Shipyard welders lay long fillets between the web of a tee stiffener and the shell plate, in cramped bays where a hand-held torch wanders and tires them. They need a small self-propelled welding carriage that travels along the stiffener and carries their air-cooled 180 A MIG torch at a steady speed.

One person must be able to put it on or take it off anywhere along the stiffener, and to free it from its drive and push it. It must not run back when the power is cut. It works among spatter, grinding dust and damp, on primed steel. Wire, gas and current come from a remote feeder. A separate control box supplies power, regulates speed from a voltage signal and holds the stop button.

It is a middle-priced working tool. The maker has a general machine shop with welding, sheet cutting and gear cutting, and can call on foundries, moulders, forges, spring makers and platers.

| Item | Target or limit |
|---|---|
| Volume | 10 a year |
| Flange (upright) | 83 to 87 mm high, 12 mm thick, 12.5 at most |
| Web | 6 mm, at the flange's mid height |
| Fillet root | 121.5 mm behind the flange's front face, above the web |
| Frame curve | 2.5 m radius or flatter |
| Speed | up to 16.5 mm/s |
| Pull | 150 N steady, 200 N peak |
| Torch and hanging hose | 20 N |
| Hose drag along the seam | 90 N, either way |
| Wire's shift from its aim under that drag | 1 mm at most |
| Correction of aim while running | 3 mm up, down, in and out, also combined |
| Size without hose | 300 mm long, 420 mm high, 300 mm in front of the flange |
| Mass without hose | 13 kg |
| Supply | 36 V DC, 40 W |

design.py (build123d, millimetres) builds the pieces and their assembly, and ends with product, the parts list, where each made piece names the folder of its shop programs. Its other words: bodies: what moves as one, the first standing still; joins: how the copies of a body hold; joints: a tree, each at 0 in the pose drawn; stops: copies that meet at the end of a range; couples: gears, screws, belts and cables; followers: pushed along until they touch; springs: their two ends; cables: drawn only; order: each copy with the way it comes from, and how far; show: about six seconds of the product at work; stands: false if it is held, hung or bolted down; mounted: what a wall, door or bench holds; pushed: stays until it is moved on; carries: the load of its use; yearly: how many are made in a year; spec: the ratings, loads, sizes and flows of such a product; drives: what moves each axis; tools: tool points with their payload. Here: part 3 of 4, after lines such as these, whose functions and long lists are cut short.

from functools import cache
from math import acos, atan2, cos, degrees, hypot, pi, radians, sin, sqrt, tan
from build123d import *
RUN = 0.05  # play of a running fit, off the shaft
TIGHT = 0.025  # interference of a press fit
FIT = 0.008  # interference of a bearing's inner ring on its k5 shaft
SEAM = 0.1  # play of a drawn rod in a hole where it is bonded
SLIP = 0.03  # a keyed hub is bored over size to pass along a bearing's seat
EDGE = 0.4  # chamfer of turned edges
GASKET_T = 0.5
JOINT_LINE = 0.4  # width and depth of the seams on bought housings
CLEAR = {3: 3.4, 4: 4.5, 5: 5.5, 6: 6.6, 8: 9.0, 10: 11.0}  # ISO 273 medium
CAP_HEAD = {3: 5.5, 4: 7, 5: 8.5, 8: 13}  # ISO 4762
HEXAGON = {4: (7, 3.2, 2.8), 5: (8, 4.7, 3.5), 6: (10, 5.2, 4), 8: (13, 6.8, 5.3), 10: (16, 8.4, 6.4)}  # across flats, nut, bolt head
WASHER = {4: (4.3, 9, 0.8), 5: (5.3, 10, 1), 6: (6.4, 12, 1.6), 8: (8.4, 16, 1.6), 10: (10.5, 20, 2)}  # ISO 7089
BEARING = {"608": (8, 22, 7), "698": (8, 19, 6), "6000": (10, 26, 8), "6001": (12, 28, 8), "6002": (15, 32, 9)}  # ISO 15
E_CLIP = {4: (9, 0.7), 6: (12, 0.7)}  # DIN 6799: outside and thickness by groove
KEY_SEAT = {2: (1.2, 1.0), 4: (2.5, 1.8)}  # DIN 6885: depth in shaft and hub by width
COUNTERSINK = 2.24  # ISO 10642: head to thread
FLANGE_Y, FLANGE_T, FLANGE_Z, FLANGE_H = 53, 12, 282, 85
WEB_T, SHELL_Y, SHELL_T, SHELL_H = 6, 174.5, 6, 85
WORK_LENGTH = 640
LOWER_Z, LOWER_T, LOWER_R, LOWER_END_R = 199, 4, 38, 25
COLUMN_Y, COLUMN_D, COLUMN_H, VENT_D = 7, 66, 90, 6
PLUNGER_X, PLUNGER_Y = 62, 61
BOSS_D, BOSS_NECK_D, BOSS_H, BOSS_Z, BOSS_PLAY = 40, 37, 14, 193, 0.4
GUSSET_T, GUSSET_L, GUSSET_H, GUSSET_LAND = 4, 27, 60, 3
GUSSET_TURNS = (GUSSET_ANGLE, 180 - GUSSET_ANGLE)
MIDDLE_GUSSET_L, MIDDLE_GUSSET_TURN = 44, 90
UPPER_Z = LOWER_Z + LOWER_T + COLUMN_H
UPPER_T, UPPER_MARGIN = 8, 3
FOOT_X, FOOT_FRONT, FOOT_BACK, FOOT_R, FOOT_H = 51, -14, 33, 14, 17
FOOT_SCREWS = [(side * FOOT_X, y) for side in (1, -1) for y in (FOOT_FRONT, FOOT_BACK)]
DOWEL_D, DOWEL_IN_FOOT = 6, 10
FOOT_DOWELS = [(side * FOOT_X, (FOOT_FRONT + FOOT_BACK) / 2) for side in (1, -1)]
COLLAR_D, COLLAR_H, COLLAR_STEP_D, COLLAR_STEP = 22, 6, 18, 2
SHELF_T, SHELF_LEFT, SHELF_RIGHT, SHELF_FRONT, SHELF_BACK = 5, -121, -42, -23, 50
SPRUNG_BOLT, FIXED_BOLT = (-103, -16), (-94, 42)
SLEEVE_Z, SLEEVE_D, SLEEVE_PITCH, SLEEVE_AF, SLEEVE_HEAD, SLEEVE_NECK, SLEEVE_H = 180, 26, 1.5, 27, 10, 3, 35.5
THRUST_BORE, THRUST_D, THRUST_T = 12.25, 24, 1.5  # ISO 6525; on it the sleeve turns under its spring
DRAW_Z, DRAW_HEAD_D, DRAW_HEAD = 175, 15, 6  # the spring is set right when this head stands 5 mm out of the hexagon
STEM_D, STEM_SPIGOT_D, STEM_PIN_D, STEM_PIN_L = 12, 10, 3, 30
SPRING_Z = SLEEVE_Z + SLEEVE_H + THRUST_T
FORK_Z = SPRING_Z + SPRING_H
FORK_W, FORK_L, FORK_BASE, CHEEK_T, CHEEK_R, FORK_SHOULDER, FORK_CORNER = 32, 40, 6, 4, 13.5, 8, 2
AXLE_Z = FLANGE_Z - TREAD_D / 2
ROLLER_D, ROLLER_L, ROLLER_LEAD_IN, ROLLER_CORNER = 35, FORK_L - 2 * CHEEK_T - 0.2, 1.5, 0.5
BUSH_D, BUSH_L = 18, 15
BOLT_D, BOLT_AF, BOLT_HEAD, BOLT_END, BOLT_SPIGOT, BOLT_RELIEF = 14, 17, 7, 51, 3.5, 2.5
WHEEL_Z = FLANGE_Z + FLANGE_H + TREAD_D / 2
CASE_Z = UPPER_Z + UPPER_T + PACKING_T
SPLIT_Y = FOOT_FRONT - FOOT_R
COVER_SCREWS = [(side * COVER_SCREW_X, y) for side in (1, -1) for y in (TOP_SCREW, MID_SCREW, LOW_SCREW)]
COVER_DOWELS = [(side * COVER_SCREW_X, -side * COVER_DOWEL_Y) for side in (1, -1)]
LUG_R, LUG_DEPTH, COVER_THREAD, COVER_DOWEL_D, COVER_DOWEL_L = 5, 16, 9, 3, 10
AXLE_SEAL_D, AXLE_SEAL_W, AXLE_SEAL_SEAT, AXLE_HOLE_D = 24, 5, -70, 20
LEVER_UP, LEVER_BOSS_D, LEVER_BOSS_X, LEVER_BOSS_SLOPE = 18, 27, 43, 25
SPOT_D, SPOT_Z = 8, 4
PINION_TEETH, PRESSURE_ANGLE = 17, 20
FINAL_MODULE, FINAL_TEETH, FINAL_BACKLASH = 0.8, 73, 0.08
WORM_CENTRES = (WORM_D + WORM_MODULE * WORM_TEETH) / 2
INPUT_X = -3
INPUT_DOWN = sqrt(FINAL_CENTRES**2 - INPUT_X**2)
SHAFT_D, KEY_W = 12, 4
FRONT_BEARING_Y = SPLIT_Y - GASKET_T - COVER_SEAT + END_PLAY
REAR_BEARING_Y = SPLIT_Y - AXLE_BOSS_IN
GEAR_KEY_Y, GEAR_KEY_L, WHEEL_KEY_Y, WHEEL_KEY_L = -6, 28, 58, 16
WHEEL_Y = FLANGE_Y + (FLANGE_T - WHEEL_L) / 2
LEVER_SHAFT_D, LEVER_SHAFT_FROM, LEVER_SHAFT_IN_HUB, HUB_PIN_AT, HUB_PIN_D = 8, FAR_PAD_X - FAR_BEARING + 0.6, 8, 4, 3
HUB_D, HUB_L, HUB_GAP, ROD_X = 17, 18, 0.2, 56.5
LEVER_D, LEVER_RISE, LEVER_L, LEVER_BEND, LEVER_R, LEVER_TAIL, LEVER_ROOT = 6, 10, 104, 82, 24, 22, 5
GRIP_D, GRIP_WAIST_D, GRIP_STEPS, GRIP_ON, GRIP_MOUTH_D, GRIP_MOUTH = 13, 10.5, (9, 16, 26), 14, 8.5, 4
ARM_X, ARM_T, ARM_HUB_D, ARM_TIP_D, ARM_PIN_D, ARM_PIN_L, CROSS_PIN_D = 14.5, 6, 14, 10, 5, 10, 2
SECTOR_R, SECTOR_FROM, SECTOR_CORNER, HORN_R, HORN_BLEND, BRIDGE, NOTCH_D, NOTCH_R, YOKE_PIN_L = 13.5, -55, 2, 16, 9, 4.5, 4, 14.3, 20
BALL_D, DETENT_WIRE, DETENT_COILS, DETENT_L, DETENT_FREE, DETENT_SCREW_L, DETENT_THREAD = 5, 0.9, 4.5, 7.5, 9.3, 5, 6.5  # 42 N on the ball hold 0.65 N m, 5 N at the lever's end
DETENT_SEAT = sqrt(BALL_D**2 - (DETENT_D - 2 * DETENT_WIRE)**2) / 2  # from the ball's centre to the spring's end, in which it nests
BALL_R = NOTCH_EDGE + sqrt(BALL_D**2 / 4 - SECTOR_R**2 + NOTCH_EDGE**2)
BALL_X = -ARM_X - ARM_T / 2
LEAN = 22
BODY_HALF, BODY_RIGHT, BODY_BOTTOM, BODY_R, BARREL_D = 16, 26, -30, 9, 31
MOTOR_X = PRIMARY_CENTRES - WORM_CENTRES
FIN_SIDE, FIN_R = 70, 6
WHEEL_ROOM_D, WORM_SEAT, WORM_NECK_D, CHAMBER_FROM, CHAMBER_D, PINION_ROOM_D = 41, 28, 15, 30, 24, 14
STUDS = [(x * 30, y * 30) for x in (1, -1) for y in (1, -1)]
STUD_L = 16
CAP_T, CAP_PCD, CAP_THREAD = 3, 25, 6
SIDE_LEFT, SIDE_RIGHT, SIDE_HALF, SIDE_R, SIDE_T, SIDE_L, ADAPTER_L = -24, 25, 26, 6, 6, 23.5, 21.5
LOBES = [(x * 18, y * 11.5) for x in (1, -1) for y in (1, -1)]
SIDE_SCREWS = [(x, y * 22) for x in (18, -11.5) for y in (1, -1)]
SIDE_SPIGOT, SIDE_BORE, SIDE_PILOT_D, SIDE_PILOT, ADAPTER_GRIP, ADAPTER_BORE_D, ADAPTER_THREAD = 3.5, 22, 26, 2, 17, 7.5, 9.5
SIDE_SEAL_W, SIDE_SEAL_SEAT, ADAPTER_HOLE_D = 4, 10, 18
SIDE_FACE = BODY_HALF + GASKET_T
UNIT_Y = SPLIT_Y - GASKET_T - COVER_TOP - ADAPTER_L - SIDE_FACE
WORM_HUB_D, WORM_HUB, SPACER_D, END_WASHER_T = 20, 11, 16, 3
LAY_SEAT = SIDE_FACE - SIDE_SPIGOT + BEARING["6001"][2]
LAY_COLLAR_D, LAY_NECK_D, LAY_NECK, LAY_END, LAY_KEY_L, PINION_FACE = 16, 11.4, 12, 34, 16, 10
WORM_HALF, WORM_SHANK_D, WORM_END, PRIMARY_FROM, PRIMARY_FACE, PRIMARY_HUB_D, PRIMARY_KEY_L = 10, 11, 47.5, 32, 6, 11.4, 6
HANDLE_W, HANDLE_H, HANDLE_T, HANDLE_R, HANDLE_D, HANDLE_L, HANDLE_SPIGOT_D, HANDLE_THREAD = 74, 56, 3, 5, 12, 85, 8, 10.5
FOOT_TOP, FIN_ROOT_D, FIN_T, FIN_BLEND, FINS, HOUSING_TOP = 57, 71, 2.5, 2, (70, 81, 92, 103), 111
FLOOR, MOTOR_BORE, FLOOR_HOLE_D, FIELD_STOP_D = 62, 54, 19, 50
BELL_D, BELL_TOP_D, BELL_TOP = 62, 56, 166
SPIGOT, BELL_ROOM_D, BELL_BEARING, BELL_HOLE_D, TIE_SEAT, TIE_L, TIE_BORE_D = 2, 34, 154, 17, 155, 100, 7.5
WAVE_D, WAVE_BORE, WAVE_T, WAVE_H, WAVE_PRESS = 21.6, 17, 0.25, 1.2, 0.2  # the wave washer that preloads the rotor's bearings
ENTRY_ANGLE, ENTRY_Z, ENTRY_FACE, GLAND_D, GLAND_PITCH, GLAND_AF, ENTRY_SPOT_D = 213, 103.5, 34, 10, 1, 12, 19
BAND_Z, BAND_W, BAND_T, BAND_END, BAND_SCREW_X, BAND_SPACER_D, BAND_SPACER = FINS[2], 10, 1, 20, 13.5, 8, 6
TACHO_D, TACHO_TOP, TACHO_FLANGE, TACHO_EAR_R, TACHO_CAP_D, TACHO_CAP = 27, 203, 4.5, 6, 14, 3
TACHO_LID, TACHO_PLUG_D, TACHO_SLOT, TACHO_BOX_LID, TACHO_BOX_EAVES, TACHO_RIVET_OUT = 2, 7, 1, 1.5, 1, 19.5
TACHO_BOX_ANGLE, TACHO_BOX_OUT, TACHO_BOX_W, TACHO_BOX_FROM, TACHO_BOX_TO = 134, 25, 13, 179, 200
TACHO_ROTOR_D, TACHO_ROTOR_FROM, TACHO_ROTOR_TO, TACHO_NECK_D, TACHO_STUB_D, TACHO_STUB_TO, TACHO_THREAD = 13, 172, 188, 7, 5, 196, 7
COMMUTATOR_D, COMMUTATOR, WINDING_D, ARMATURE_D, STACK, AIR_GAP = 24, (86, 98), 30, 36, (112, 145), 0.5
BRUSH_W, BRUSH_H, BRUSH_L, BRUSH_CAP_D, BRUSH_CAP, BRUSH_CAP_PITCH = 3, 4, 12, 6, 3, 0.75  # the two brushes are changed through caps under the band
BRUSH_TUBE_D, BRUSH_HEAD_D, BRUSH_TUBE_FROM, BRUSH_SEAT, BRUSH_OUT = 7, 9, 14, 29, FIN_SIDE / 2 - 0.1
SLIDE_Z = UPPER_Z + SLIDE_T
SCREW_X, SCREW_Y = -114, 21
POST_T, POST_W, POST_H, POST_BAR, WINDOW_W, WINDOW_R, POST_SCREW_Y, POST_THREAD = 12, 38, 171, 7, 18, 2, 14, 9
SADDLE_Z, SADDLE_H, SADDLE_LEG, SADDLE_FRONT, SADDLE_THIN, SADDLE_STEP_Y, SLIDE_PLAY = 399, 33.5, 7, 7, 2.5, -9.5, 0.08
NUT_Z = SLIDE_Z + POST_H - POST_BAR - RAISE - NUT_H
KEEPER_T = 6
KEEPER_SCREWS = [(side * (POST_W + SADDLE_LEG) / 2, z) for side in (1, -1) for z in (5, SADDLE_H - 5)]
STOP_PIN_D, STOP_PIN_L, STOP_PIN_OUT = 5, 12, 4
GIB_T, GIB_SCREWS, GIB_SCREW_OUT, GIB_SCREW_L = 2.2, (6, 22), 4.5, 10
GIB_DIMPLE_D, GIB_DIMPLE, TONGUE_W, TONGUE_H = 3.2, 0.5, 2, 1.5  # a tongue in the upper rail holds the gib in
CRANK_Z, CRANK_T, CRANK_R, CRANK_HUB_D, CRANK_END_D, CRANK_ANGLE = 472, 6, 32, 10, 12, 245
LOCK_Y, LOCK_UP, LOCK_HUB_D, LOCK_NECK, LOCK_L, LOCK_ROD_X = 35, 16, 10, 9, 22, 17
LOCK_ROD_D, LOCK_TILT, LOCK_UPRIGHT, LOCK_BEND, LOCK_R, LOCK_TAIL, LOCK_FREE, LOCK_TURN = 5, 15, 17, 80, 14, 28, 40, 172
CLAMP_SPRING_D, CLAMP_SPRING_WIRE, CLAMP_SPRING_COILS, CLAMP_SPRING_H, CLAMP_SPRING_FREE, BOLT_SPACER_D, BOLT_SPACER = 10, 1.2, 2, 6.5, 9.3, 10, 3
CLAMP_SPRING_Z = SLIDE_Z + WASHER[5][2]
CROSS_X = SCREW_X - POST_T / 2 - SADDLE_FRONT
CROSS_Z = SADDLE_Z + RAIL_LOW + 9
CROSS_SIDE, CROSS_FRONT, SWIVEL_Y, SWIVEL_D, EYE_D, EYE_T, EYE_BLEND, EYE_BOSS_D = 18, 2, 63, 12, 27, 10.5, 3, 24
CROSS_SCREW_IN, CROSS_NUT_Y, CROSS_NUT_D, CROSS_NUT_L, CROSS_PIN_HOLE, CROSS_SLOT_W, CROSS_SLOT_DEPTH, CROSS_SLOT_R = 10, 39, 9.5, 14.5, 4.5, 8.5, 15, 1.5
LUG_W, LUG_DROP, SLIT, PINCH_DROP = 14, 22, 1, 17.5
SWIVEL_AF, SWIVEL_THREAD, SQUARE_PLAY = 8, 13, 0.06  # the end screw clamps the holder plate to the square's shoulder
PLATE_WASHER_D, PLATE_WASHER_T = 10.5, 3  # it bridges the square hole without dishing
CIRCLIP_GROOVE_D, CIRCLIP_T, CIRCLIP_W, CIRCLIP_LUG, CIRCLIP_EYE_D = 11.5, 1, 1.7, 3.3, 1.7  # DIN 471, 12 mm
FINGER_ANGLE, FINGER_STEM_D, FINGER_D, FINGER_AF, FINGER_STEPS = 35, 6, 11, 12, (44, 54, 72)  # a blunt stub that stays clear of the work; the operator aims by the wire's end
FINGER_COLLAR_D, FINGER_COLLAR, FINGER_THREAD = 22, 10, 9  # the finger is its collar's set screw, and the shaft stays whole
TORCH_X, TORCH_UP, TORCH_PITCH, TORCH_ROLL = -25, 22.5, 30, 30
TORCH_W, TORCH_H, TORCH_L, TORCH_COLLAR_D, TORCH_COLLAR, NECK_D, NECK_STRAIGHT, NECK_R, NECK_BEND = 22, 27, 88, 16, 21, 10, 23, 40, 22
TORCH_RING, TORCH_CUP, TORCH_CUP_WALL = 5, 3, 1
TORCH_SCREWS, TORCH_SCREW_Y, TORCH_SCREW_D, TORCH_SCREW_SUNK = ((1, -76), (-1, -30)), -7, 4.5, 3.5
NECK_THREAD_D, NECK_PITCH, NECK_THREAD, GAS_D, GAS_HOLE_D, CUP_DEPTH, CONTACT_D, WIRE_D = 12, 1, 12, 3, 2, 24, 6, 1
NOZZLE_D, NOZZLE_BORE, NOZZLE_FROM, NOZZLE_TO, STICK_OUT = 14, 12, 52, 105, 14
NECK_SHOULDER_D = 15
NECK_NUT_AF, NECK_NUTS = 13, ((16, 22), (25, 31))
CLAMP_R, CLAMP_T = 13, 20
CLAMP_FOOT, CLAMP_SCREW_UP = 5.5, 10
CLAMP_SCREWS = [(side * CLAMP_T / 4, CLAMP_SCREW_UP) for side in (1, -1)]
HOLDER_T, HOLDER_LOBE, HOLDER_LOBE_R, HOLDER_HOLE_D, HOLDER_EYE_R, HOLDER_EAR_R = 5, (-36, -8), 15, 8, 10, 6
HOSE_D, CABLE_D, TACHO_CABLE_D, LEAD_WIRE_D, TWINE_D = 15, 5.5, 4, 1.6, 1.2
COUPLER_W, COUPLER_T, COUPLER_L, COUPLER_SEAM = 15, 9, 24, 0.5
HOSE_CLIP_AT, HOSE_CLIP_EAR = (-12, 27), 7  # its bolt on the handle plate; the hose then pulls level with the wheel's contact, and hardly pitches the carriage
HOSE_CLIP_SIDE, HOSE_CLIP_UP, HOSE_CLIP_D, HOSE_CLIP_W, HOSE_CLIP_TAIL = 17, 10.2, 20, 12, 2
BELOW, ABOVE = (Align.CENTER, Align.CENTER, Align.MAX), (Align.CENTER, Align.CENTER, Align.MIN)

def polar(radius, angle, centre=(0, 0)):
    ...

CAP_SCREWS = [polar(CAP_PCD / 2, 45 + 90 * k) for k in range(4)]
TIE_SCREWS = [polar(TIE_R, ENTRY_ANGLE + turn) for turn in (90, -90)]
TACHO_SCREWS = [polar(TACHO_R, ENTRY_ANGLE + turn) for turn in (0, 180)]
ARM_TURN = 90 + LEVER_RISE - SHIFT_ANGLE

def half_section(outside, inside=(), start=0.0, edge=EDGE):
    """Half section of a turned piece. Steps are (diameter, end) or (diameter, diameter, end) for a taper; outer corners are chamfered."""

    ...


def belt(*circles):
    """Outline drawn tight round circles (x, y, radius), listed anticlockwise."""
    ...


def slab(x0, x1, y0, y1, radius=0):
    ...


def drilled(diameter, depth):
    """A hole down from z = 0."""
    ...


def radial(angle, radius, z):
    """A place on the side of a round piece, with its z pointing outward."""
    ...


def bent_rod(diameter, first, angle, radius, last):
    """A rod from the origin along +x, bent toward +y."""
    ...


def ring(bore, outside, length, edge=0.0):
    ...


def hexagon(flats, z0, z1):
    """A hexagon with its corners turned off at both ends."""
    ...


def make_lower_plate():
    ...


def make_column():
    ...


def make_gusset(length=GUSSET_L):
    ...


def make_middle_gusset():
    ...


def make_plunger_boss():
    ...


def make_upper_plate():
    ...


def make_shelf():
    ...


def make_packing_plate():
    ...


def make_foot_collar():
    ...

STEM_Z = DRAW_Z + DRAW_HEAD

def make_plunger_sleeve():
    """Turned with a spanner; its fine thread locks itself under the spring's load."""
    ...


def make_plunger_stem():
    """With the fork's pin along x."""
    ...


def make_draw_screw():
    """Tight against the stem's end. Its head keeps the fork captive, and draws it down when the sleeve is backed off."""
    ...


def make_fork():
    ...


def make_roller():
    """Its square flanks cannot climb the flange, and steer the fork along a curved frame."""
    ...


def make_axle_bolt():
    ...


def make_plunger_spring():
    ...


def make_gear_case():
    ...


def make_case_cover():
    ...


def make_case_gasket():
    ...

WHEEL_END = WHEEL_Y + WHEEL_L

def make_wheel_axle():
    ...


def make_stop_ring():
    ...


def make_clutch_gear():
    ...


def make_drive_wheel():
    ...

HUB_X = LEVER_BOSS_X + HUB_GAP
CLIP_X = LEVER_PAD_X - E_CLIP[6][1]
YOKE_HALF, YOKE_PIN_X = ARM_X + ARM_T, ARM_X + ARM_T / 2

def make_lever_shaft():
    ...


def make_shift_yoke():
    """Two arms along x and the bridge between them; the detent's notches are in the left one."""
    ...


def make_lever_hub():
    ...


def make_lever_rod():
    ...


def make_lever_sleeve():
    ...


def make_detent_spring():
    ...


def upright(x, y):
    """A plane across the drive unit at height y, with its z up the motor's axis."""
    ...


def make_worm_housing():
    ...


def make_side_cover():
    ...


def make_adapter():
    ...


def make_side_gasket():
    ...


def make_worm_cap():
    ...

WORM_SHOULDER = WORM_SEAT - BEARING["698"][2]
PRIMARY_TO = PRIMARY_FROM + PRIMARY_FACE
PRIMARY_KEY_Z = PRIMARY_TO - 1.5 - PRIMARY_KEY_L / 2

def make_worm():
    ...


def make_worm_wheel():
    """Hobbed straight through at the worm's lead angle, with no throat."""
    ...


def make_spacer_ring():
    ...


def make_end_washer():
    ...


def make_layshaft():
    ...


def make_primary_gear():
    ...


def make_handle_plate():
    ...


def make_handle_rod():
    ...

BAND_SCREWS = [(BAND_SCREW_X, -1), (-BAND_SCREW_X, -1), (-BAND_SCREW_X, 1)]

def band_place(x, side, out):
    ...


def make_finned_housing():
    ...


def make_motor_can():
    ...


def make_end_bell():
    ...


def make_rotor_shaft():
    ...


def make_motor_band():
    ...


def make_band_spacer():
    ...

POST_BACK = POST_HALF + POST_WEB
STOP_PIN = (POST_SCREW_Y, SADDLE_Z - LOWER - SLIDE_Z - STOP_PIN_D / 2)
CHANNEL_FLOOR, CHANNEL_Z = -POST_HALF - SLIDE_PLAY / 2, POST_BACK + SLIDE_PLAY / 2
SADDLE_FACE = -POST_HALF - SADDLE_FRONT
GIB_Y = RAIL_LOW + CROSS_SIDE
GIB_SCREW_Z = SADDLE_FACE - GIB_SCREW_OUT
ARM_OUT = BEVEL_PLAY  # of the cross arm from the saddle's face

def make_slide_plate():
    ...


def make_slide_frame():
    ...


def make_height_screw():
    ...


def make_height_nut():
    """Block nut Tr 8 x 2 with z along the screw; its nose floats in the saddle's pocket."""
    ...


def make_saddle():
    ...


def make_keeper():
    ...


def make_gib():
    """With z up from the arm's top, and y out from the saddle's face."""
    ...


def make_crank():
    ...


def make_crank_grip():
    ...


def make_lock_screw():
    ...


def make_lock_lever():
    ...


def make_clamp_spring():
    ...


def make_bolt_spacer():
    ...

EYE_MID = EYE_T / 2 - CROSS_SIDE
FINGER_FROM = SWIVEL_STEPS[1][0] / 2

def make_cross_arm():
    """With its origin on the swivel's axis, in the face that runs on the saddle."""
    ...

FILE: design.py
def make_finger_collar():
    with BuildPart() as collar:
        add(ring(SWIVEL_D + SLIP, FINGER_COLLAR_D, FINGER_COLLAR, EDGE))
        with Locations(radial(0, FINGER_COLLAR_D / 2, FINGER_COLLAR / 2)):
            add(drilled(FINGER_STEM_D, FINGER_COLLAR_D / 2), mode=Mode.SUBTRACT)
    return collar.part


def make_guide_finger():
    stem, neck, tip = FINGER_STEPS
    with BuildPart() as finger:
        add(hexagon(FINGER_AF, neck, tip))
        revolve(half_section([(FINGER_STEM_D, stem), (FINGER_D, neck + 1)], start=FINGER_FROM), Axis.Z)
    return finger.part


def make_holder_plate():
    with BuildPart() as plate:
        with BuildSketch():
            add(belt((*HOLDER_LOBE, HOLDER_LOBE_R), (0, 0, HOLDER_EYE_R), *[(x, y, HOLDER_EAR_R) for x, y in CLAMP_SCREWS]))
        extrude(amount=HOLDER_T)
        with BuildSketch():
            Rectangle(SWIVEL_AF, SWIVEL_AF)
        extrude(amount=HOLDER_T, mode=Mode.SUBTRACT)
        with Locations(HOLDER_LOBE):
            Hole(HOLDER_HOLE_D / 2)
        with Locations(CLAMP_SCREWS):
            Hole(4 / 2)
    return plate.part


def make_plate_washer():
    return ring(WASHER[5][0], PLATE_WASHER_D, PLATE_WASHER_T, 0.2)


def make_torch_clamp():
    """A slit collar that insulates the torch, with its origin on the torch's axis."""
    with BuildPart() as clamp:
        with BuildSketch():
            add(belt((0, 0, CLAMP_R), *[(side * (CLAMP_R - 2), 2 - TORCH_UP + CLAMP_FOOT, 2) for side in (-1, 1)]))
            Circle(TORCH_COLLAR_D / 2, mode=Mode.SUBTRACT)
            add(slab(-SLIT / 2, SLIT / 2, -2 * TORCH_UP, 0), mode=Mode.SUBTRACT)
        extrude(amount=CLAMP_T)
        with Locations([Location((0, up - TORCH_UP, CLAMP_T / 2 + along), (0, 90, 0)) for along, up in CLAMP_SCREWS]):
            Hole(CLEAR[4] / 2)
    return clamp.part


# ================================================================ bought parts
def make_cap_screw(size, length):
    with BuildPart() as screw:
        revolve(half_section([(size, 0), (CAP_HEAD[size], size)], start=-length, edge=0.07 * size), Axis.Z)
        with BuildSketch(Plane.XY.offset(size)):
            RegularPolygon(0.39 * size, 6, major_radius=False)
        extrude(amount=-0.55 * size, mode=Mode.SUBTRACT)
    return screw.part


def make_hex_bolt(size, length):
    with BuildPart() as bolt:
        add(hexagon(HEXAGON[size][0], 0, HEXAGON[size][2]))
        revolve(half_section([(size, 1)], start=-length), Axis.Z)
    return bolt.part


def make_countersunk_screw(size, length):
    with BuildPart() as screw:
        revolve(half_section([(size, -size * (COUNTERSINK - 1) / 2), (size, size * COUNTERSINK, 0)], start=-length, edge=0), Axis.Z)
        with BuildSketch():
            RegularPolygon(0.3 * size, 6, major_radius=False)
        extrude(amount=-0.4 * size, mode=Mode.SUBTRACT)
    return screw.part


def make_pan_screw(size, length):
    with BuildPart() as screw:
        revolve(half_section([(size, 0), (1.87 * size, 0.35 * size), (1.87 * size, 1.1 * size, 0.8 * size)], start=-length, edge=0), Axis.Z)
        with Locations([Location((0, 0, 0.8 * size), turn) for turn in (0, 90)]):
            Box(size, 0.2 * size, 0.4 * size, align=BELOW, mode=Mode.SUBTRACT)
    return screw.part


def make_rod(size, length):
    """A stud or set screw, down from z = 0."""
    with BuildPart() as rod:
        revolve(half_section([(size, 0)], start=-length, edge=0.3), Axis.Z)
    return rod.part


def make_nut(size):
    with BuildPart() as nut:
        add(hexagon(HEXAGON[size][0], 0, HEXAGON[size][1]))
        Hole(size / 2)
    return nut.part

def make_lock_nut(size):
    flats, height, _ = HEXAGON[size]
    with BuildPart() as nut:
        add(hexagon(flats, 0, height))
        revolve(half_section([(0.94 * flats, 0.8 * flats, height + 0.3 * size)], start=height, edge=0), Axis.Z)
        Hole(size / 2)
    return nut.part


def make_washer(size):
    return ring(*WASHER[size])


def make_thrust_washer():
    return ring(THRUST_BORE, THRUST_D, THRUST_T)


def make_dowel(size, length):
    with BuildPart() as pin:
        revolve(half_section([(size, length)], edge=0.1 * size), Axis.Z)
    return pin.part


def make_spring_pin(size, length):
    """ISO 8752, as it sits in its hole."""
    with BuildPart() as pin:
        add(ring(0.6 * size, size + FIT, length, 0.2))
        extrude(slab(0, size, -0.05 * size, 0.05 * size), length, mode=Mode.SUBTRACT)
    return pin.part


def make_circlip():
    inside = CIRCLIP_GROOVE_D / 2
    eyes = [polar(inside + CIRCLIP_LUG / 2, side * 17) for side in (1, -1)]
    with BuildPart() as clip:
        with BuildSketch():
            Circle(inside + CIRCLIP_W)
            with Locations(eyes):
                Circle(CIRCLIP_LUG / 2 - 0.05)
                Circle(CIRCLIP_EYE_D / 2, mode=Mode.SUBTRACT)
            Circle(inside, mode=Mode.SUBTRACT)
            add(slab(0, SWIVEL_D, -0.4, 0.4), mode=Mode.SUBTRACT)
        extrude(amount=CIRCLIP_T)
    return clip.part


def make_key(width, length, tight=0):
    """DIN 6885 A, standing on x = 0 and lying along z."""
    with BuildPart() as key:
        with BuildSketch(Plane((0, 0, 0), (0, 0, 1), (1, 0, 0))):
            SlotOverall(length, width + tight)
        extrude(amount=width)
    return key.part


def make_e_clip(groove):
    outside, thickness = E_CLIP[groove]
    with BuildPart() as clip:
        add(ring(groove, outside, thickness))
        extrude(slab(0, outside, -0.42 * groove, 0.42 * groove), thickness, mode=Mode.SUBTRACT)
    return clip.part


def bearing_rings(name):
    bore, outside, width = BEARING[name]
    land, pitch, ball = bore + 0.32 * (outside - bore), (bore + outside) / 4, 0.13 * (outside - bore)
    with BuildPart() as inner:
        add(ring(bore, land, width, 0.3))
        with Locations((0, 0, width / 2)):
            Torus(pitch, ball + RUN, mode=Mode.SUBTRACT)
    with BuildPart() as outer:
        add(ring(land + 0.6, outside, width, 0.3))
        with Locations((0, 0, width / 2)):
            Torus(pitch, ball)
    return inner.part, outer.part


def make_lip_seal(bore, outside, width):
    with BuildPart() as seal:
        revolve(half_section([(outside, width)], [(bore + 2, width - 2), (bore + 2, bore, width - 1), (bore, width)], edge=0.3), Axis.Z)
    return seal.part


def make_ball():
    with BuildPart() as ball:
        Sphere(BALL_D / 2)
    return ball.part


def make_motor_field():
    with BuildPart() as field:
        add(ring(ARMATURE_D + 2 * AIR_GAP, MOTOR_BORE - 0.1, STACK[1] - STACK[0]))
        with Locations(TIE_SCREWS):
            Hole(5 / 2)
    return field.part


def make_armature():
    steps = [(COMMUTATOR_D, COMMUTATOR[1]), (COMMUTATOR_D, WINDING_D, COMMUTATOR[1] + 8), (WINDING_D, STACK[0]), (ARMATURE_D, STACK[1]), (WINDING_D, BELL_BEARING - 2)]
    with BuildPart() as armature:
        revolve(half_section(steps, [(SHAFT_D, BELL_BEARING - 2)], start=COMMUTATOR[0], edge=0.8), Axis.Z)
        with Locations((0, 0, STACK[0])):
            with PolarLocations(ARMATURE_D / 2, 12):
                Box(4, 1.5, STACK[1] - STACK[0], align=ABOVE, mode=Mode.SUBTRACT)
    return armature.part


def make_wave_washer():
    """As it sits, and a little higher than its room."""
    rise = (WAVE_H + WAVE_PRESS - WAVE_T) / 2
    middle = [(WAVE_D * k / 16, rise * (1 + cos(2 * pi * k / 15))) for k in range(-9, 10)]
    with BuildPart() as washer:
        with BuildSketch(Plane.XZ):
            with BuildLine():
                low, high = Spline(middle), Spline([(x, z + WAVE_T) for x, z in middle])
                Line(low @ 0, high @ 0)
                Line(low @ 1, high @ 1)
            make_face()
        extrude(amount=WAVE_D, both=True)
        add(Pos(0, 0, -WAVE_H) * ring(WAVE_BORE, WAVE_D, 4 * WAVE_H), mode=Mode.INTERSECT)
    return washer.part


# The brush gear has z out from the motor's axis, and y along it.
BRUSH_CAP_FROM = BRUSH_OUT - BRUSH_CAP


def make_brush_holder():
    with BuildPart() as holder:
        revolve(half_section([(BRUSH_TUBE_D - SEAM, BRUSH_SEAT), (BRUSH_HEAD_D - SEAM, BRUSH_OUT)], start=BRUSH_TUBE_FROM, edge=0.3), Axis.Z)
        Box(BRUSH_W + 0.1, BRUSH_H + 0.1, BRUSH_OUT, align=ABOVE, mode=Mode.SUBTRACT)
        with Locations((0, 0, BRUSH_OUT)):
            add(drilled(BRUSH_CAP_D, BRUSH_CAP + 0.5), mode=Mode.SUBTRACT)
    return holder.part


def make_carbon_brush():
    """With its spring and contact disc."""
    with BuildPart() as brush:
        Box(BRUSH_W, BRUSH_H, COMMUTATOR_D / 2 + BRUSH_L, align=ABOVE)
        revolve(half_section([(BRUSH_W - 0.2, BRUSH_CAP_FROM - 0.5), (BRUSH_CAP_D - 1, BRUSH_CAP_FROM)], edge=0), Axis.Z)
        Cylinder(COMMUTATOR_D / 2 + 0.02, 2 * BRUSH_H, rotation=(90, 0, 0), mode=Mode.SUBTRACT)
    return brush.part


def make_brush_cap():
    with BuildPart() as cap:
        add(make_rod(BRUSH_CAP_D, BRUSH_CAP))
        Box(BRUSH_CAP_D, 1, 1, align=BELOW, mode=Mode.SUBTRACT)
    return cap.part


def make_tacho_stator():
    top, rivets = BELL_TOP + TACHO_FLANGE, (TACHO_BOX_FROM + 6, TACHO_BOX_TO - 6)
    with BuildPart() as tacho:
        revolve(half_section([(BELL_HOLE_D - 0.1, BELL_TOP), (TACHO_D, TACHO_TOP), (TACHO_CAP_D, TACHO_TOP + TACHO_CAP)], start=BELL_TOP - SPIGOT, edge=0.6), Axis.Z)
        for x, y in TACHO_SCREWS:
            extrude(Plane.XY.offset(BELL_TOP) * belt((0, 0, TACHO_D / 2 + 0.5), (x, y, TACHO_EAR_R)), TACHO_FLANGE)
        with Locations(Location((0, 0, TACHO_BOX_FROM), TACHO_BOX_ANGLE)):
            with Locations((TACHO_BOX_OUT / 2, 0)):
                Box(TACHO_BOX_OUT, TACHO_BOX_W, TACHO_BOX_TO - TACHO_BOX_FROM, align=ABOVE)
        with BuildSketch(Plane.XY.offset(TACHO_BOX_FROM).rotated((0, 0, TACHO_BOX_ANGLE))):
            Circle(TACHO_D / 2 + 0.8)
            add(slab(7, TACHO_D, -TACHO_D, TACHO_D), mode=Mode.INTERSECT)
        extrude(amount=TACHO_BOX_TO - TACHO_BOX_FROM)
        with Locations([radial(TACHO_BOX_ANGLE + side * 45, TACHO_D / 2, z) for side in (1, -1) for z in rivets]):
            Cylinder(1.5, 2, align=ABOVE)
        with Locations(Rot(0, 0, TACHO_BOX_ANGLE)):
            with Locations(((TACHO_BOX_OUT + TACHO_BOX_EAVES) / 2, 0, TACHO_BOX_TO)):
                Box(TACHO_BOX_OUT + TACHO_BOX_EAVES, TACHO_BOX_W + 2 * TACHO_BOX_EAVES, TACHO_BOX_LID, align=BELOW)
            with Locations([(TACHO_RIVET_OUT, 0, z) for z in rivets]):
                Cylinder(1.5, TACHO_BOX_W + 2, rotation=(90, 0, 0))
        with Locations((0, 0, TACHO_TOP - TACHO_LID)):
            add(ring(TACHO_D - 2 * JOINT_LINE, TACHO_D + 1, JOINT_LINE), mode=Mode.SUBTRACT)
        with Locations(Location((0, 0, TACHO_TOP + TACHO_CAP), (180, 0, 0))):  # a slotted plug in the cap
            add(ring(TACHO_PLUG_D, TACHO_PLUG_D + 2 * JOINT_LINE, TACHO_SLOT), mode=Mode.SUBTRACT)
            Box(TACHO_PLUG_D + JOINT_LINE, TACHO_SLOT, TACHO_SLOT, align=ABOVE, mode=Mode.SUBTRACT)
        with Locations([radial(ENTRY_ANGLE + 10, TACHO_D / 2, top + z) for z in (8, 11)]):
            Box(1.6, 11, 5, mode=Mode.SUBTRACT)
        with Locations([(x, y, top) for x, y in TACHO_SCREWS]):
            add(drilled(CLEAR[4], TACHO_FLANGE), mode=Mode.SUBTRACT)
        with Locations((0, 0, TACHO_STUB_TO + 1)):
            add(drilled(TACHO_ROTOR_D + 0.6, TACHO_STUB_TO), mode=Mode.SUBTRACT)
    return tacho.part


def make_tacho_rotor():
    return ring(TACHO_STUB_D, TACHO_ROTOR_D, TACHO_ROTOR_TO - TACHO_ROTOR_FROM)


GLAND_L, GLAND_THREAD = 11, 6


def make_gland():
    with BuildPart() as gland:
        add(hexagon(GLAND_AF, 0, 4))
        revolve(half_section([(GLAND_D, 1), (GLAND_AF - 0.5, GLAND_L - 2), (GLAND_AF - 0.5, 8, GLAND_L)], start=-GLAND_THREAD), Axis.Z)
        Hole((CABLE_D + 0.1) / 2)
    return gland.part


def make_plug(cable, diameter):
    """A round keyed plug, from its cable's entry along z."""
    with BuildPart() as plug:
        revolve(half_section([(cable + 3, diameter - 5, diameter), (diameter - 4, 2 * diameter), (diameter, 2.6 * diameter), (diameter - 7, 2.9 * diameter)], [(cable + 0.2, diameter), (0, 2.9 * diameter)]), Axis.Z)
        with Locations((diameter / 2 - 3.5, 0, 2.6 * diameter)):
            Box(2, 2, 0.3 * diameter, align=ABOVE)
    return plug.part


def torch_outline(margin=0):
    half_w, half_h = TORCH_W / 2 + margin, TORCH_H / 2 + margin
    return slab(-half_w, half_w, -half_h, half_h, half_w - 1)


def make_torch_handle():
    """From the front of the grip, with z toward the nozzle."""
    with BuildPart() as handle:
        extrude(torch_outline(), -TORCH_L)
        fillet(handle.faces().sort_by(Axis.Z)[-1].edges(), 3)
        extrude(Plane.XY.offset(-TORCH_L) * torch_outline(1.5), 4)
        fillet(handle.faces().sort_by(Axis.Z)[0].edges(), 1.5)
        Cylinder(TORCH_COLLAR_D / 2, TORCH_COLLAR, align=ABOVE)
        with BuildSketch(Plane.XY.offset(-TORCH_RING)):  # seam of the front ring
            Rectangle(2 * TORCH_W, 2 * TORCH_H)
            add(torch_outline(-JOINT_LINE), mode=Mode.SUBTRACT)
        extrude(amount=JOINT_LINE, mode=Mode.SUBTRACT)
        extrude(Plane.XY.offset(-TORCH_L) * torch_outline(-TORCH_CUP_WALL), TORCH_CUP, mode=Mode.SUBTRACT)
        with Locations([Location((side * TORCH_W / 2, TORCH_SCREW_Y, z), (0, 90 * side, 0)) for side, z in TORCH_SCREWS]):
            add(drilled(TORCH_SCREW_D, TORCH_SCREW_SUNK), mode=Mode.SUBTRACT)
            with Locations((0, 0, -TORCH_SCREW_SUNK)):
                add(make_pan_screw(2, 0.5))
        with Locations(Location((0, 0, -TORCH_L), (180, 0, 0))):
            add(drilled(HOSE_D + 1, 12), mode=Mode.SUBTRACT)
        with Locations((0, 0, TORCH_COLLAR)):
            add(drilled(NECK_THREAD_D, NECK_THREAD + 2), mode=Mode.SUBTRACT)
        Hole(GAS_D / 2)
    return handle.part


# The neck's x runs along the grip, and it bends toward y; the nozzle's z starts where the bend ends.
NOZZLE_PLACE = Location((*polar(NECK_R, NECK_BEND - 90, (NECK_STRAIGHT, NECK_R)), 0), NECK_BEND) * Rot(0, 90, 0)
CUP_FLOOR, NOZZLE_SEAT = NOZZLE_TO - CUP_DEPTH, NOZZLE_FROM + NECK_THREAD


def make_torch_neck():
    with BuildPart() as neck:
        with Locations((TORCH_COLLAR, 0, 0)):
            add(bent_rod(NECK_D, NECK_STRAIGHT - TORCH_COLLAR, NECK_BEND, NECK_R, NOZZLE_SEAT))
            Cylinder(NECK_THREAD_D / 2, NECK_THREAD, align=ABOVE, rotation=(0, -90, 0))
            Cylinder(NECK_SHOULDER_D / 2, NECK_STRAIGHT - TORCH_COLLAR, align=ABOVE, rotation=(0, 90, 0))
        with Locations(NOZZLE_PLACE):
            add([hexagon(NECK_NUT_AF, low, high) for low, high in NECK_NUTS])
        add(bent_rod(GAS_D, NECK_STRAIGHT, NECK_BEND, NECK_R, NOZZLE_SEAT + 1), mode=Mode.SUBTRACT)
    return neck.part


def make_torch_nozzle():
    with BuildPart() as nozzle:
        revolve(half_section([(NOZZLE_D + 1, NOZZLE_FROM + 20), (NOZZLE_D, NOZZLE_TO)], [(NECK_D, NOZZLE_SEAT), (0, CUP_FLOOR), (NOZZLE_BORE, NOZZLE_TO)], start=NOZZLE_FROM), Axis.Z)
        revolve(half_section([(CONTACT_D, NOZZLE_TO), (WIRE_D, NOZZLE_TO + STICK_OUT)], start=CUP_FLOOR - 1, edge=0), Axis.Z)
        with Locations((0, 0, CUP_FLOOR + CUP_DEPTH / 2)):
            add(drilled(GAS_D, NOZZLE_TO), mode=Mode.SUBTRACT)
        with Locations(Location((0, 0, CUP_FLOOR + CUP_DEPTH / 4), (0, 90, 0))):
            Cylinder(GAS_HOLE_D / 2, CONTACT_D + 2, mode=Mode.SUBTRACT)
    return nozzle.part


def make_stiffener():
    middle = FLANGE_Z + FLANGE_H / 2
    with BuildPart() as work:
        with BuildSketch(Plane.YZ):
            add(slab(FLANGE_Y, FLANGE_Y + FLANGE_T, FLANGE_Z, FLANGE_Z + FLANGE_H))
            add(slab(FLANGE_Y, SHELL_Y, middle - WEB_T / 2, middle + WEB_T / 2))
            add(slab(SHELL_Y, SHELL_Y + SHELL_T, middle - SHELL_H / 2, middle + SHELL_H / 2))
        extrude(amount=WORK_LENGTH / 2, both=True)
    return work.part


def make_hose_clip():
    """As it sits round the hose, which runs along y; the bolt's hole is at the origin."""
    with BuildPart() as clip:
        with BuildSketch(Plane.XZ):
            with Locations((-HOSE_CLIP_SIDE, HOSE_CLIP_UP)):
                Circle(HOSE_CLIP_D / 2)
            add(slab(4 - HOSE_CLIP_SIDE, HOSE_CLIP_W / 2, 0, HOSE_CLIP_TAIL))
            with Locations((-HOSE_CLIP_SIDE, HOSE_CLIP_UP)):
                Circle((HOSE_D + SEAM) / 2, mode=Mode.SUBTRACT)
        extrude(amount=HOSE_CLIP_W / 2, both=True)
        Hole(CLEAR[5] / 2)
    return clip.part


def make_splice():
    with BuildPart() as sleeve:
        revolve(half_section([(CABLE_D + 3, 8)], [(CABLE_D + 0.1, 8)], start=-8, edge=0.6), Axis.Z)
    return sleeve.part


def make_tacho_coupler():
    """A flat two-pin plug in its socket; a screw closes each."""
    with BuildPart() as coupler:
        extrude(slab(-COUPLER_W / 2, COUPLER_W / 2, -COUPLER_T / 2, COUPLER_T / 2, 3), COUPLER_L / 2, both=True)
        chamfer(coupler.edges().group_by(Axis.Z)[0] + coupler.edges().group_by(Axis.Z)[-1], 1.5)
        with BuildSketch():
            Rectangle(COUPLER_W, COUPLER_T)
            RectangleRounded(COUPLER_W - 2 * COUPLER_SEAM, COUPLER_T - 2 * COUPLER_SEAM, 3 - COUPLER_SEAM, mode=Mode.SUBTRACT)
        extrude(amount=COUPLER_SEAM / 2, both=True, mode=Mode.SUBTRACT)
        with Locations([Location((0, -COUPLER_T / 2, side * COUPLER_L / 4), (90, 0, 0)) for side in (1, -1)]):
            add(drilled(3, 1), mode=Mode.SUBTRACT)
        Hole((TACHO_CABLE_D + 0.1) / 2)
    return coupler.part


# ================================================================ places
UP, DOWN, RIGHT, LEFT, BACK, FRONT = (0, 0, 1), (0, 0, -1), (1, 0, 0), (-1, 0, 0), (0, 1, 0), (0, -1, 0)
FLIP = Rot(180, 0, 0)


def place(origin, z, x=None):
    return Plane(origin=origin, x_dir=x, z_dir=z).location


def point(frame, x=0, y=0, z=0):
    return [round(v, 3) for v in (frame * Pos(x, y, z)).position]


def way(frame, x=0, y=0, z=0):
    return [round(v, 5) for v in (frame * Pos(x, y, z)).position - frame.position]


GUSSETS = [Location((0, COLUMN_Y, LOWER_Z + LOWER_T), turn) * place((COLUMN_D / 2, GUSSET_T / 2, 0), FRONT, RIGHT) for turn in (*GUSSET_TURNS, MIDDLE_GUSSET_TURN)]
PLUNGERS = [Pos(side * PLUNGER_X, PLUNGER_Y, 0) for side in (1, -1)]
AXLES = [place((side * PLUNGER_X, PLUNGER_Y, AXLE_Z), BACK, RIGHT) for side in (1, -1)]
CASE = place((0, SPLIT_Y, WHEEL_Z), FRONT, RIGHT)
COVER = CASE * Pos(0, 0, GASKET_T)
UNIT = CASE * Location((INPUT_X, -INPUT_DOWN, SPLIT_Y - UNIT_Y), LEAN)
LAY = UNIT * FLIP
WORM = UNIT * upright(-WORM_CENTRES, 0).location
MOTOR = UNIT * upright(MOTOR_X, 0).location
MESH_ANGLE = degrees(atan2(INPUT_DOWN, -INPUT_X))
AXLE = place((0, 0, WHEEL_Z), BACK, RIGHT) * Rot(0, 0, -MESH_ANGLE - 180 - ((MESH_ANGLE - LEAN) * PINION_TEETH + 180) / FINAL_TEETH)
LEVER = place((0, FOOT_FRONT, WHEEL_Z + LEVER_UP), RIGHT, (0, *polar(1, 180 - LEVER_RISE)))
ARMS = LEVER * Rot(0, 0, ARM_TURN)
DETENT = place((BALL_X, FOOT_FRONT - BALL_R, WHEEL_Z + LEVER_UP), FRONT, RIGHT)
BRUSHES = [MOTOR * band_place(0, side, 0) for side in (-1, 1)]
LEVER_ROD = LEVER * Pos(-LEVER_ROOT, 0, ROD_X)
LEVER_END = LEVER_ROD * Location((*polar(LEVER_R, LEVER_BEND - 90, (LEVER_ROOT + LEVER_L, LEVER_R)), 0), LEVER_BEND) * Rot(0, 90, 0)
POST = place((SCREW_X, SCREW_Y, SLIDE_Z), RIGHT, BACK)
SADDLE = POST * Pos(0, SADDLE_Z - SLIDE_Z, 0)
LEAD = Location((SCREW_X, SCREW_Y, SLIDE_Z), CRANK_ANGLE)
CRANK = LEAD * Pos(0, 0, CRANK_Z - SLIDE_Z)
LOCK = place((SCREW_X + POST_BACK, LOCK_Y, SADDLE_Z + LOCK_UP), RIGHT, (0, *polar(1, 90 + LOCK_TILT)))
CROSS = place((CROSS_X - ARM_OUT, SWIVEL_Y, CROSS_Z), RIGHT, BACK)
CROSS_SCREW = place((CROSS_X - ARM_OUT - CROSS_SCREW_IN, 0, CROSS_Z), BACK, LEFT)
KNOB = CROSS_SCREW * Pos(0, 0, CROSS_FRONT - RUN) * FLIP * Rot(0, 0, 90)
SWIVEL = place((0, SWIVEL_Y, CROSS_Z), RIGHT, BACK) * Rot(0, 0, -TORCH_PITCH)
TORCH = SWIVEL * place((-CLAMP_T / 2, TORCH_UP, TORCH_X), RIGHT, DOWN)
NECK = TORCH * Rot(0, 0, TORCH_ROLL - 180) * Rot(0, -90, 0)
ENTRY = MOTOR * radial(ENTRY_ANGLE, ENTRY_FACE, ENTRY_Z)
COIL = place((-104, -92, 360), (0.5, 0.86, 0), (0.86, -0.5, 0))
COUPLER = COIL * Location((-6, 0, -10), (90, 0, 0))
SPLICE = Pos(-121, -124, 345)
HOSE_CLIP = UNIT * Location((*HOSE_CLIP_AT, SIDE_FACE + SIDE_L + HANDLE_T), -2 * LEAN)
MOTOR_PLUG = place((-185, -190, 11), (-0.6, -0.8, 0))
HOSE_PLUG = place((-165, -440, 17), (-0.3, -1, 0))

if __name__ == "__main__":
    screw = cache(make_cap_screw)
    nut, washer, dowel, spring_pin, key, rings = cache(make_nut), cache(make_washer), cache(make_dowel), cache(make_spring_pin), cache(make_key), cache(bearing_rings)
    gusset, boss, collar, sleeve, stem, fork, roller, axle_bolt, spring = make_gusset(), make_plunger_boss(), make_foot_collar(), make_plunger_sleeve(), make_plunger_stem(), make_fork(), make_roller(), make_axle_bolt(), make_plunger_spring()
    bush, side_gasket, spacer, band_spacer = ring(BOLT_D, BUSH_D + TIGHT, BUSH_L, 0.3), make_side_gasket(), make_spacer_ring(), make_band_spacer()
    draw_screw, thrust_washer, brush_holder, brush, brush_cap, lock_nut = make_draw_screw(), make_thrust_washer(), make_brush_holder(), make_carbon_brush(), make_brush_cap(), cache(make_lock_nut)
    handle_bolt, stud, frame_screw, gib_screw = make_hex_bolt(5, 12), make_rod(4, STUD_L), make_countersunk_screw(5, 12), make_pan_screw(3, GIB_SCREW_L)
    foot_top = CASE_Z + FOOT_H
    assembly = Compound(children=[
        Pos(0, 0, 0) * make_stiffener(),  # Stiffener-1
        Pos(0, 0, LOWER_Z) * make_lower_plate(),  # Lower plate-1
        Pos(0, COLUMN_Y, LOWER_Z + LOWER_T) * make_column(),  # Column-1
        *[at * gusset for at in GUSSETS[:2]],  # Gusset
        GUSSETS[2] * make_middle_gusset(),  # Middle gusset-1
        *[at * Pos(0, 0, BOSS_Z) * boss for at in PLUNGERS],  # Plunger boss
        Pos(0, 0, UPPER_Z) * make_upper_plate(),  # Upper plate-1
        Pos(0, 0, UPPER_Z - SHELF_T) * make_shelf(),  # Shelf-1
        *[at * Location((0, 0, SLEEVE_Z), 90) * sleeve for at in PLUNGERS],  # Plunger sleeve
        *[at * Location((0, 0, STEM_Z), 90) * stem for at in PLUNGERS],  # Plunger stem
        *[at * Pos(0, 0, SLEEVE_Z + SLEEVE_H) * thrust_washer for at in PLUNGERS],  # Thrust washer
        *[at * Pos(0, 0, DRAW_Z) * draw_screw for at in PLUNGERS],  # Draw screw
        *[at * radial(90, FORK_L / 2 - STEM_PIN_L, FORK_Z + FORK_BASE / 2) * spring_pin(STEM_PIN_D, STEM_PIN_L) for at in PLUNGERS],  # Stem pin
        *[at * Pos(0, 0, SPRING_Z) * spring for at in PLUNGERS],  # Plunger spring
        *[at * Pos(0, 0, FORK_Z) * fork for at in PLUNGERS],  # Fork
        *[at * Pos(0, 0, -ROLLER_L / 2) * roller for at in AXLES],  # Roller
        *[at * Pos(0, 0, z) * bush for at in AXLES for z in (-ROLLER_L / 2, ROLLER_L / 2 - BUSH_L)],  # Roller bush
        *[at * Pos(0, 0, FORK_L / 2) * FLIP * axle_bolt for at in AXLES],  # Axle bolt
        *[at * FLIP * Pos(0, 0, FORK_L / 2) * washer(10) for at in AXLES],  # Washer M10
        *[at * FLIP * Location((0, 0, FORK_L / 2 + WASHER[10][2]), 30) * nut(10) for at in AXLES],  # Nut M10
        Pos(0, 0, UPPER_Z + UPPER_T) * make_packing_plate(),  # Packing plate-1
        *[Pos(x, y, UPPER_Z) * dowel(DOWEL_D, 20) for x, y in FOOT_DOWELS],  # Foot dowel
        *[Pos(x, y, foot_top) * collar for x, y in FOOT_SCREWS],  # Foot collar
        *[Pos(x, y, foot_top + COLLAR_H) * washer(8) for x, y in FOOT_SCREWS],  # Washer M8
        *[Pos(x, y, foot_top + COLLAR_H + WASHER[8][2]) * screw(8, 35) for x, y in FOOT_SCREWS],  # Foot screw
        CASE * make_gear_case(),  # Gear case-1
        CASE * make_case_gasket(),  # Case gasket-1
        COVER * make_case_cover(),  # Case cover-1
        *[CASE * Pos(x, y, 0.5 - 0.7 * COVER_DOWEL_L) * dowel(COVER_DOWEL_D, COVER_DOWEL_L) for x, y in COVER_DOWELS],  # Cover dowel
        *[COVER * Pos(x, y, SPOT_Z) * screw(4, 12) for x, y in COVER_SCREWS],  # Screw M4x12
        AXLE * make_wheel_axle(),  # Wheel axle-1
        AXLE * Pos(0, 0, REAR_BEARING_Y) * rings("6002")[0],  # Inner ring 6002-1
        AXLE * Pos(0, 0, REAR_BEARING_Y) * rings("6002")[1],  # Outer ring 6002-1
        AXLE * Pos(0, 0, FRONT_BEARING_Y) * rings("6000")[0],  # Inner ring 6000-1
        AXLE * Pos(0, 0, FRONT_BEARING_Y) * rings("6000")[1],  # Outer ring 6000-1
        AXLE * Pos(0, 0, SPLIT_Y - AXLE_SEAL_SEAT) * FLIP * make_lip_seal(15, AXLE_SEAL_D, AXLE_SEAL_W),  # Axle seal-1
        AXLE * Pos(0, 0, FRONT_BEARING_Y + BEARING["6000"][2]) * make_stop_ring(),  # Stop ring-1
        AXLE * Pos(SHAFT_D / 2 - KEY_SEAT[KEY_W][0], 0, GEAR_KEY_Y) * key(KEY_W, GEAR_KEY_L, 2 * FIT),  # Feather key-1
        AXLE * make_clutch_gear(),  # Clutch gear-1
        AXLE * Pos(SHAFT_D / 2 - KEY_SEAT[KEY_W][0], 0, WHEEL_KEY_Y) * key(KEY_W, WHEEL_KEY_L),  # Key 4x16-1
        AXLE * Pos(0, 0, WHEEL_Y) * make_drive_wheel(),  # Drive wheel-1
        AXLE * Pos(0, 0, WHEEL_END) * washer(10),  # Washer M10-3
        AXLE * Pos(0, 0, WHEEL_END + WASHER[10][2]) * make_lock_nut(10),  # Lock nut M10-1
        LEVER * make_lever_shaft(),  # Lever shaft-1
        LEVER * Location((0, 0, CLIP_X), 180) * make_e_clip(6),  # Lever clip-1
        ARMS * make_shift_yoke(),  # Shift yoke-1
        *[ARMS * Pos(LEVER_UP, 0, z) * dowel(ARM_PIN_D, ARM_PIN_L) for z in (YOKE_HALF - ARM_PIN_L, -YOKE_HALF)],  # Shift pin
        ARMS * radial(-90, -ARM_HUB_D / 2, YOKE_PIN_X) * spring_pin(HUB_PIN_D, YOKE_PIN_L),  # Yoke pin-1
        LEVER * make_lever_hub(),  # Lever hub-1
        LEVER * Location((-8, 0, HUB_X + HUB_PIN_AT), (0, 90, 0)) * spring_pin(HUB_PIN_D, 16),  # Hub pin-1
        DETENT * make_ball(),  # Detent ball-1
        DETENT * Pos(0, 0, DETENT_SEAT) * make_detent_spring(),  # Detent spring-1
        DETENT * Pos(0, 0, DETENT_SEAT + DETENT_L + DETENT_SCREW_L) * make_rod(6, DETENT_SCREW_L),  # Detent screw-1
        LEVER_ROD * make_lever_rod(),  # Lever rod-1
        LEVER_END * Pos(0, 0, LEVER_TAIL - GRIP_ON) * make_lever_sleeve(),  # Lever sleeve-1
        LAY * Pos(0, 0, SIDE_FACE) * make_adapter(),  # Adapter-1

        *[LAY * Location((x, y, SIDE_FACE + ADAPTER_L - ADAPTER_GRIP), (180, 0, 0)) * screw(4, 25) for x, y in LOBES],  # Adapter screw
        LAY * Pos(0, 0, SIDE_FACE + SIDE_SEAL_SEAT) * FLIP * make_lip_seal(LAY_COLLAR_D, SIDE_BORE, SIDE_SEAL_W),  # Layshaft seal-1
        LAY * make_layshaft(),  # Layshaft-1
        *[at * Pos(0, 0, SIDE_FACE - SIDE_SPIGOT) * rings("6001")[0] for at in (LAY, UNIT)],  # Inner ring 6001
        *[at * Pos(0, 0, SIDE_FACE - SIDE_SPIGOT) * rings("6001")[1] for at in (LAY, UNIT)],  # Outer ring 6001
        *[at * Pos(0, 0, WORM_HUB) * spacer for at in (LAY, UNIT)],  # Spacer ring
        LAY * Pos(SHAFT_D / 2 - KEY_SEAT[KEY_W][0], 0, 0) * key(KEY_W, LAY_KEY_L),  # Key 4x16-2
        LAY * make_worm_wheel(),  # Worm wheel-1
        UNIT * Pos(0, 0, LAY_SEAT) * make_end_washer(),  # End washer-1
        UNIT * Pos(0, 0, LAY_SEAT + END_WASHER_T) * make_lock_nut(8),  # Lock nut M8-1
        *[at * Pos(0, 0, BODY_HALF) * side_gasket for at in (LAY, UNIT)],  # Side gasket
        UNIT * make_worm_housing(),  # Worm housing-1
        UNIT * Pos(0, 0, SIDE_FACE) * make_side_cover(),  # Side cover-1
        *[UNIT * Pos(x, y, SIDE_FACE + SIDE_T) * screw(3, 45) for x, y in SIDE_SCREWS],  # Side screw
        UNIT * Pos(0, 0, SIDE_FACE + SIDE_L) * make_handle_plate(),  # Handle plate-1
        UNIT * Pos(0, 0, SIDE_FACE + SIDE_L + HANDLE_T) * make_handle_rod(),  # Handle rod-1
        *[UNIT * Pos(x, y, SIDE_FACE + SIDE_L + HANDLE_T) * washer(5) for x, y in LOBES],  # Washer M5
        *[UNIT * Pos(x, y, SIDE_FACE + SIDE_L + HANDLE_T + WASHER[5][2]) * handle_bolt for x, y in LOBES],  # Handle bolt
        UNIT * Pos(*HOSE_CLIP_AT, SIDE_FACE + SIDE_L) * FLIP * nut(5),  # Nut M5-1
        HOSE_CLIP * make_hose_clip(),  # Hose clip-1
        HOSE_CLIP * Pos(0, 0, HOSE_CLIP_TAIL) * handle_bolt,  # Handle bolt-5
        WORM * make_worm(),  # Worm-1
        *[WORM * Pos(0, 0, z) * rings("698")[0] for z in (WORM_SHOULDER, -WORM_SEAT)],  # Inner ring 698
        *[WORM * Pos(0, 0, z) * rings("698")[1] for z in (WORM_SHOULDER, -WORM_SEAT)],  # Outer ring 698
        WORM * Pos(0, 0, BODY_BOTTOM) * make_worm_cap(),  # Worm cap-1
        *[WORM * Pos(x, y, BODY_BOTTOM - CAP_T) * FLIP * screw(3, 8) for x, y in CAP_SCREWS],  # Cap screw
        WORM * Pos(8 / 2 - KEY_SEAT[2][0], 0, PRIMARY_KEY_Z) * key(2, PRIMARY_KEY_L),  # Key 2x6-1
        WORM * make_primary_gear(),  # Primary gear-1
        WORM * Pos(0, 0, PRIMARY_TO) * washer(6),  # Washer M6-1
        WORM * Pos(0, 0, PRIMARY_TO + WASHER[6][2]) * make_lock_nut(6),  # Lock nut M6-1
        *[MOTOR * Pos(x, y, FOOT_TOP + 4) * stud for x, y in STUDS],  # Motor stud
        *[MOTOR * Pos(x, y, FOOT_TOP) * nut(4) for x, y in STUDS],  # Nut M4
        MOTOR * make_finned_housing(),  # Finned housing-1
        MOTOR * Pos(0, 0, FLOOR - BEARING["6000"][2]) * rings("6000")[0],  # Inner ring 6000-2
        MOTOR * Pos(0, 0, FLOOR - BEARING["6000"][2]) * rings("6000")[1],  # Outer ring 6000-2
        *[at * brush_holder for at in BRUSHES],  # Brush holder
        *[at * brush for at in BRUSHES],  # Carbon brush
        *[at * Pos(0, 0, BRUSH_OUT) * brush_cap for at in BRUSHES],  # Brush cap
        MOTOR * make_rotor_shaft(),  # Rotor shaft-1
        MOTOR * make_armature(),  # Armature-1
        MOTOR * Pos(0, 0, BELL_BEARING) * rings("608")[0],  # Inner ring 608-1
        MOTOR * Pos(0, 0, BELL_BEARING) * rings("608")[1],  # Outer ring 608-1
        MOTOR * Pos(0, 0, BELL_BEARING + BEARING["608"][2] - WAVE_PRESS / 2) * make_wave_washer(),  # Wave washer-1
        MOTOR * make_motor_can(),  # Motor can-1
        MOTOR * Pos(0, 0, STACK[0]) * make_motor_field(),  # Motor field-1
        MOTOR * make_end_bell(),  # End bell-1
        *[MOTOR * Pos(x, y, TIE_SEAT) * screw(4, TIE_L) for x, y in TIE_SCREWS],  # Tie screw
        MOTOR * Pos(0, 0, TACHO_ROTOR_FROM) * make_tacho_rotor(),  # Tacho rotor-1
        MOTOR * Pos(0, 0, TACHO_ROTOR_TO) * lock_nut(5),  # Lock nut M5-1
        MOTOR * make_tacho_stator(),  # Tacho stator-1
        *[MOTOR * Pos(x, y, BELL_TOP + TACHO_FLANGE) * screw(4, 10) for x, y in TACHO_SCREWS],  # Tacho screw
        ENTRY * make_gland(),  # Cable gland-1
        MOTOR * make_motor_band(),  # Motor band-1
        *[MOTOR * band_place(x, side, FIN_SIDE / 2 + BAND_T) * band_spacer for x, side in BAND_SCREWS[:2]],  # Band spacer
        *[MOTOR * band_place(x, side, FIN_SIDE / 2 + BAND_T + BAND_SPACER) * screw(4, 16) for x, side in BAND_SCREWS[:2]],  # Band screw
        MOTOR * band_place(*BAND_SCREWS[2], FIN_SIDE / 2 + BAND_T) * screw(4, 10),  # Rear band screw-1
        Pos(0, 0, UPPER_Z) * make_slide_plate(),  # Slide plate-1
        Pos(*SPRUNG_BOLT, SLIDE_Z) * washer(5),  # Washer M5-6
        Pos(*SPRUNG_BOLT, CLAMP_SPRING_Z) * make_clamp_spring(),  # Clamp spring-1
        Pos(*SPRUNG_BOLT, CLAMP_SPRING_Z + CLAMP_SPRING_H) * washer(5),  # Washer M5-5
        Pos(*SPRUNG_BOLT, CLAMP_SPRING_Z + CLAMP_SPRING_H + WASHER[5][2]) * make_hex_bolt(5, 25),  # Sprung bolt-1
        Pos(*SPRUNG_BOLT, UPPER_Z - SHELF_T) * FLIP * lock_nut(5),  # Lock nut M5-2
        Pos(*FIXED_BOLT, SLIDE_Z) * make_hex_bolt(6, 25),  # Fixed bolt-1
        Pos(*FIXED_BOLT, UPPER_Z - SHELF_T) * FLIP * make_bolt_spacer(),  # Bolt spacer-1
        Pos(*FIXED_BOLT, UPPER_Z - SHELF_T - BOLT_SPACER) * FLIP * nut(6),  # Nut M6-1
        POST * make_slide_frame(),  # Slide frame-1
        *[Pos(SCREW_X, SCREW_Y + side * POST_SCREW_Y, UPPER_Z) * FLIP * frame_screw for side in (1, -1)],  # Frame screw
        POST * Pos(*STOP_PIN, POST_BACK + STOP_PIN_OUT - STOP_PIN_L) * dowel(STOP_PIN_D, STOP_PIN_L),  # Stop pin-1
        LEAD * make_height_screw(),  # Height screw-1
        CRANK * make_crank(),  # Crank-1
        CRANK * Location((0, CRANK_HUB_D / 2, CRANK_T / 2), (90, 0, 0)) * spring_pin(CROSS_PIN_D, CRANK_HUB_D),  # Crank pin-1
        CRANK * Pos(CRANK_R, 0, CRANK_T) * make_crank_grip(),  # Crank grip-1
        Pos(SCREW_X, SCREW_Y, NUT_Z) * make_height_nut(),  # Height nut-1
        SADDLE * make_saddle(),  # Saddle-1
        SADDLE * Pos(0, 0, CHANNEL_Z) * make_keeper(),  # Keeper-1
        *[SADDLE * Pos(x, y, CHANNEL_Z + KEEPER_T) * screw(3, 10) for x, y in KEEPER_SCREWS],  # Screw M3x10
        SADDLE * upright(0, GIB_Y).location * Pos(0, -SADDLE_FACE, 0) * make_gib(),  # Gib-1
        *[SADDLE * Location((x, GIB_Y + GIB_T - GIB_DIMPLE + GIB_SCREW_L, GIB_SCREW_Z), (-90, 0, 0)) * gib_screw for x in GIB_SCREWS],  # Gib screw
        LOCK * make_lock_screw(),  # Lock screw-1
        LOCK * Pos(-LOCK_HUB_D / 2, 0, LOCK_ROD_X) * make_lock_lever(),  # Lock lever-1
        CROSS * make_cross_arm(),  # Cross arm-1
        CROSS * Location((-LUG_W / 2, -PINCH_DROP, EYE_MID), (0, -90, 0)) * screw(4, LUG_W),  # Pinch screw-1
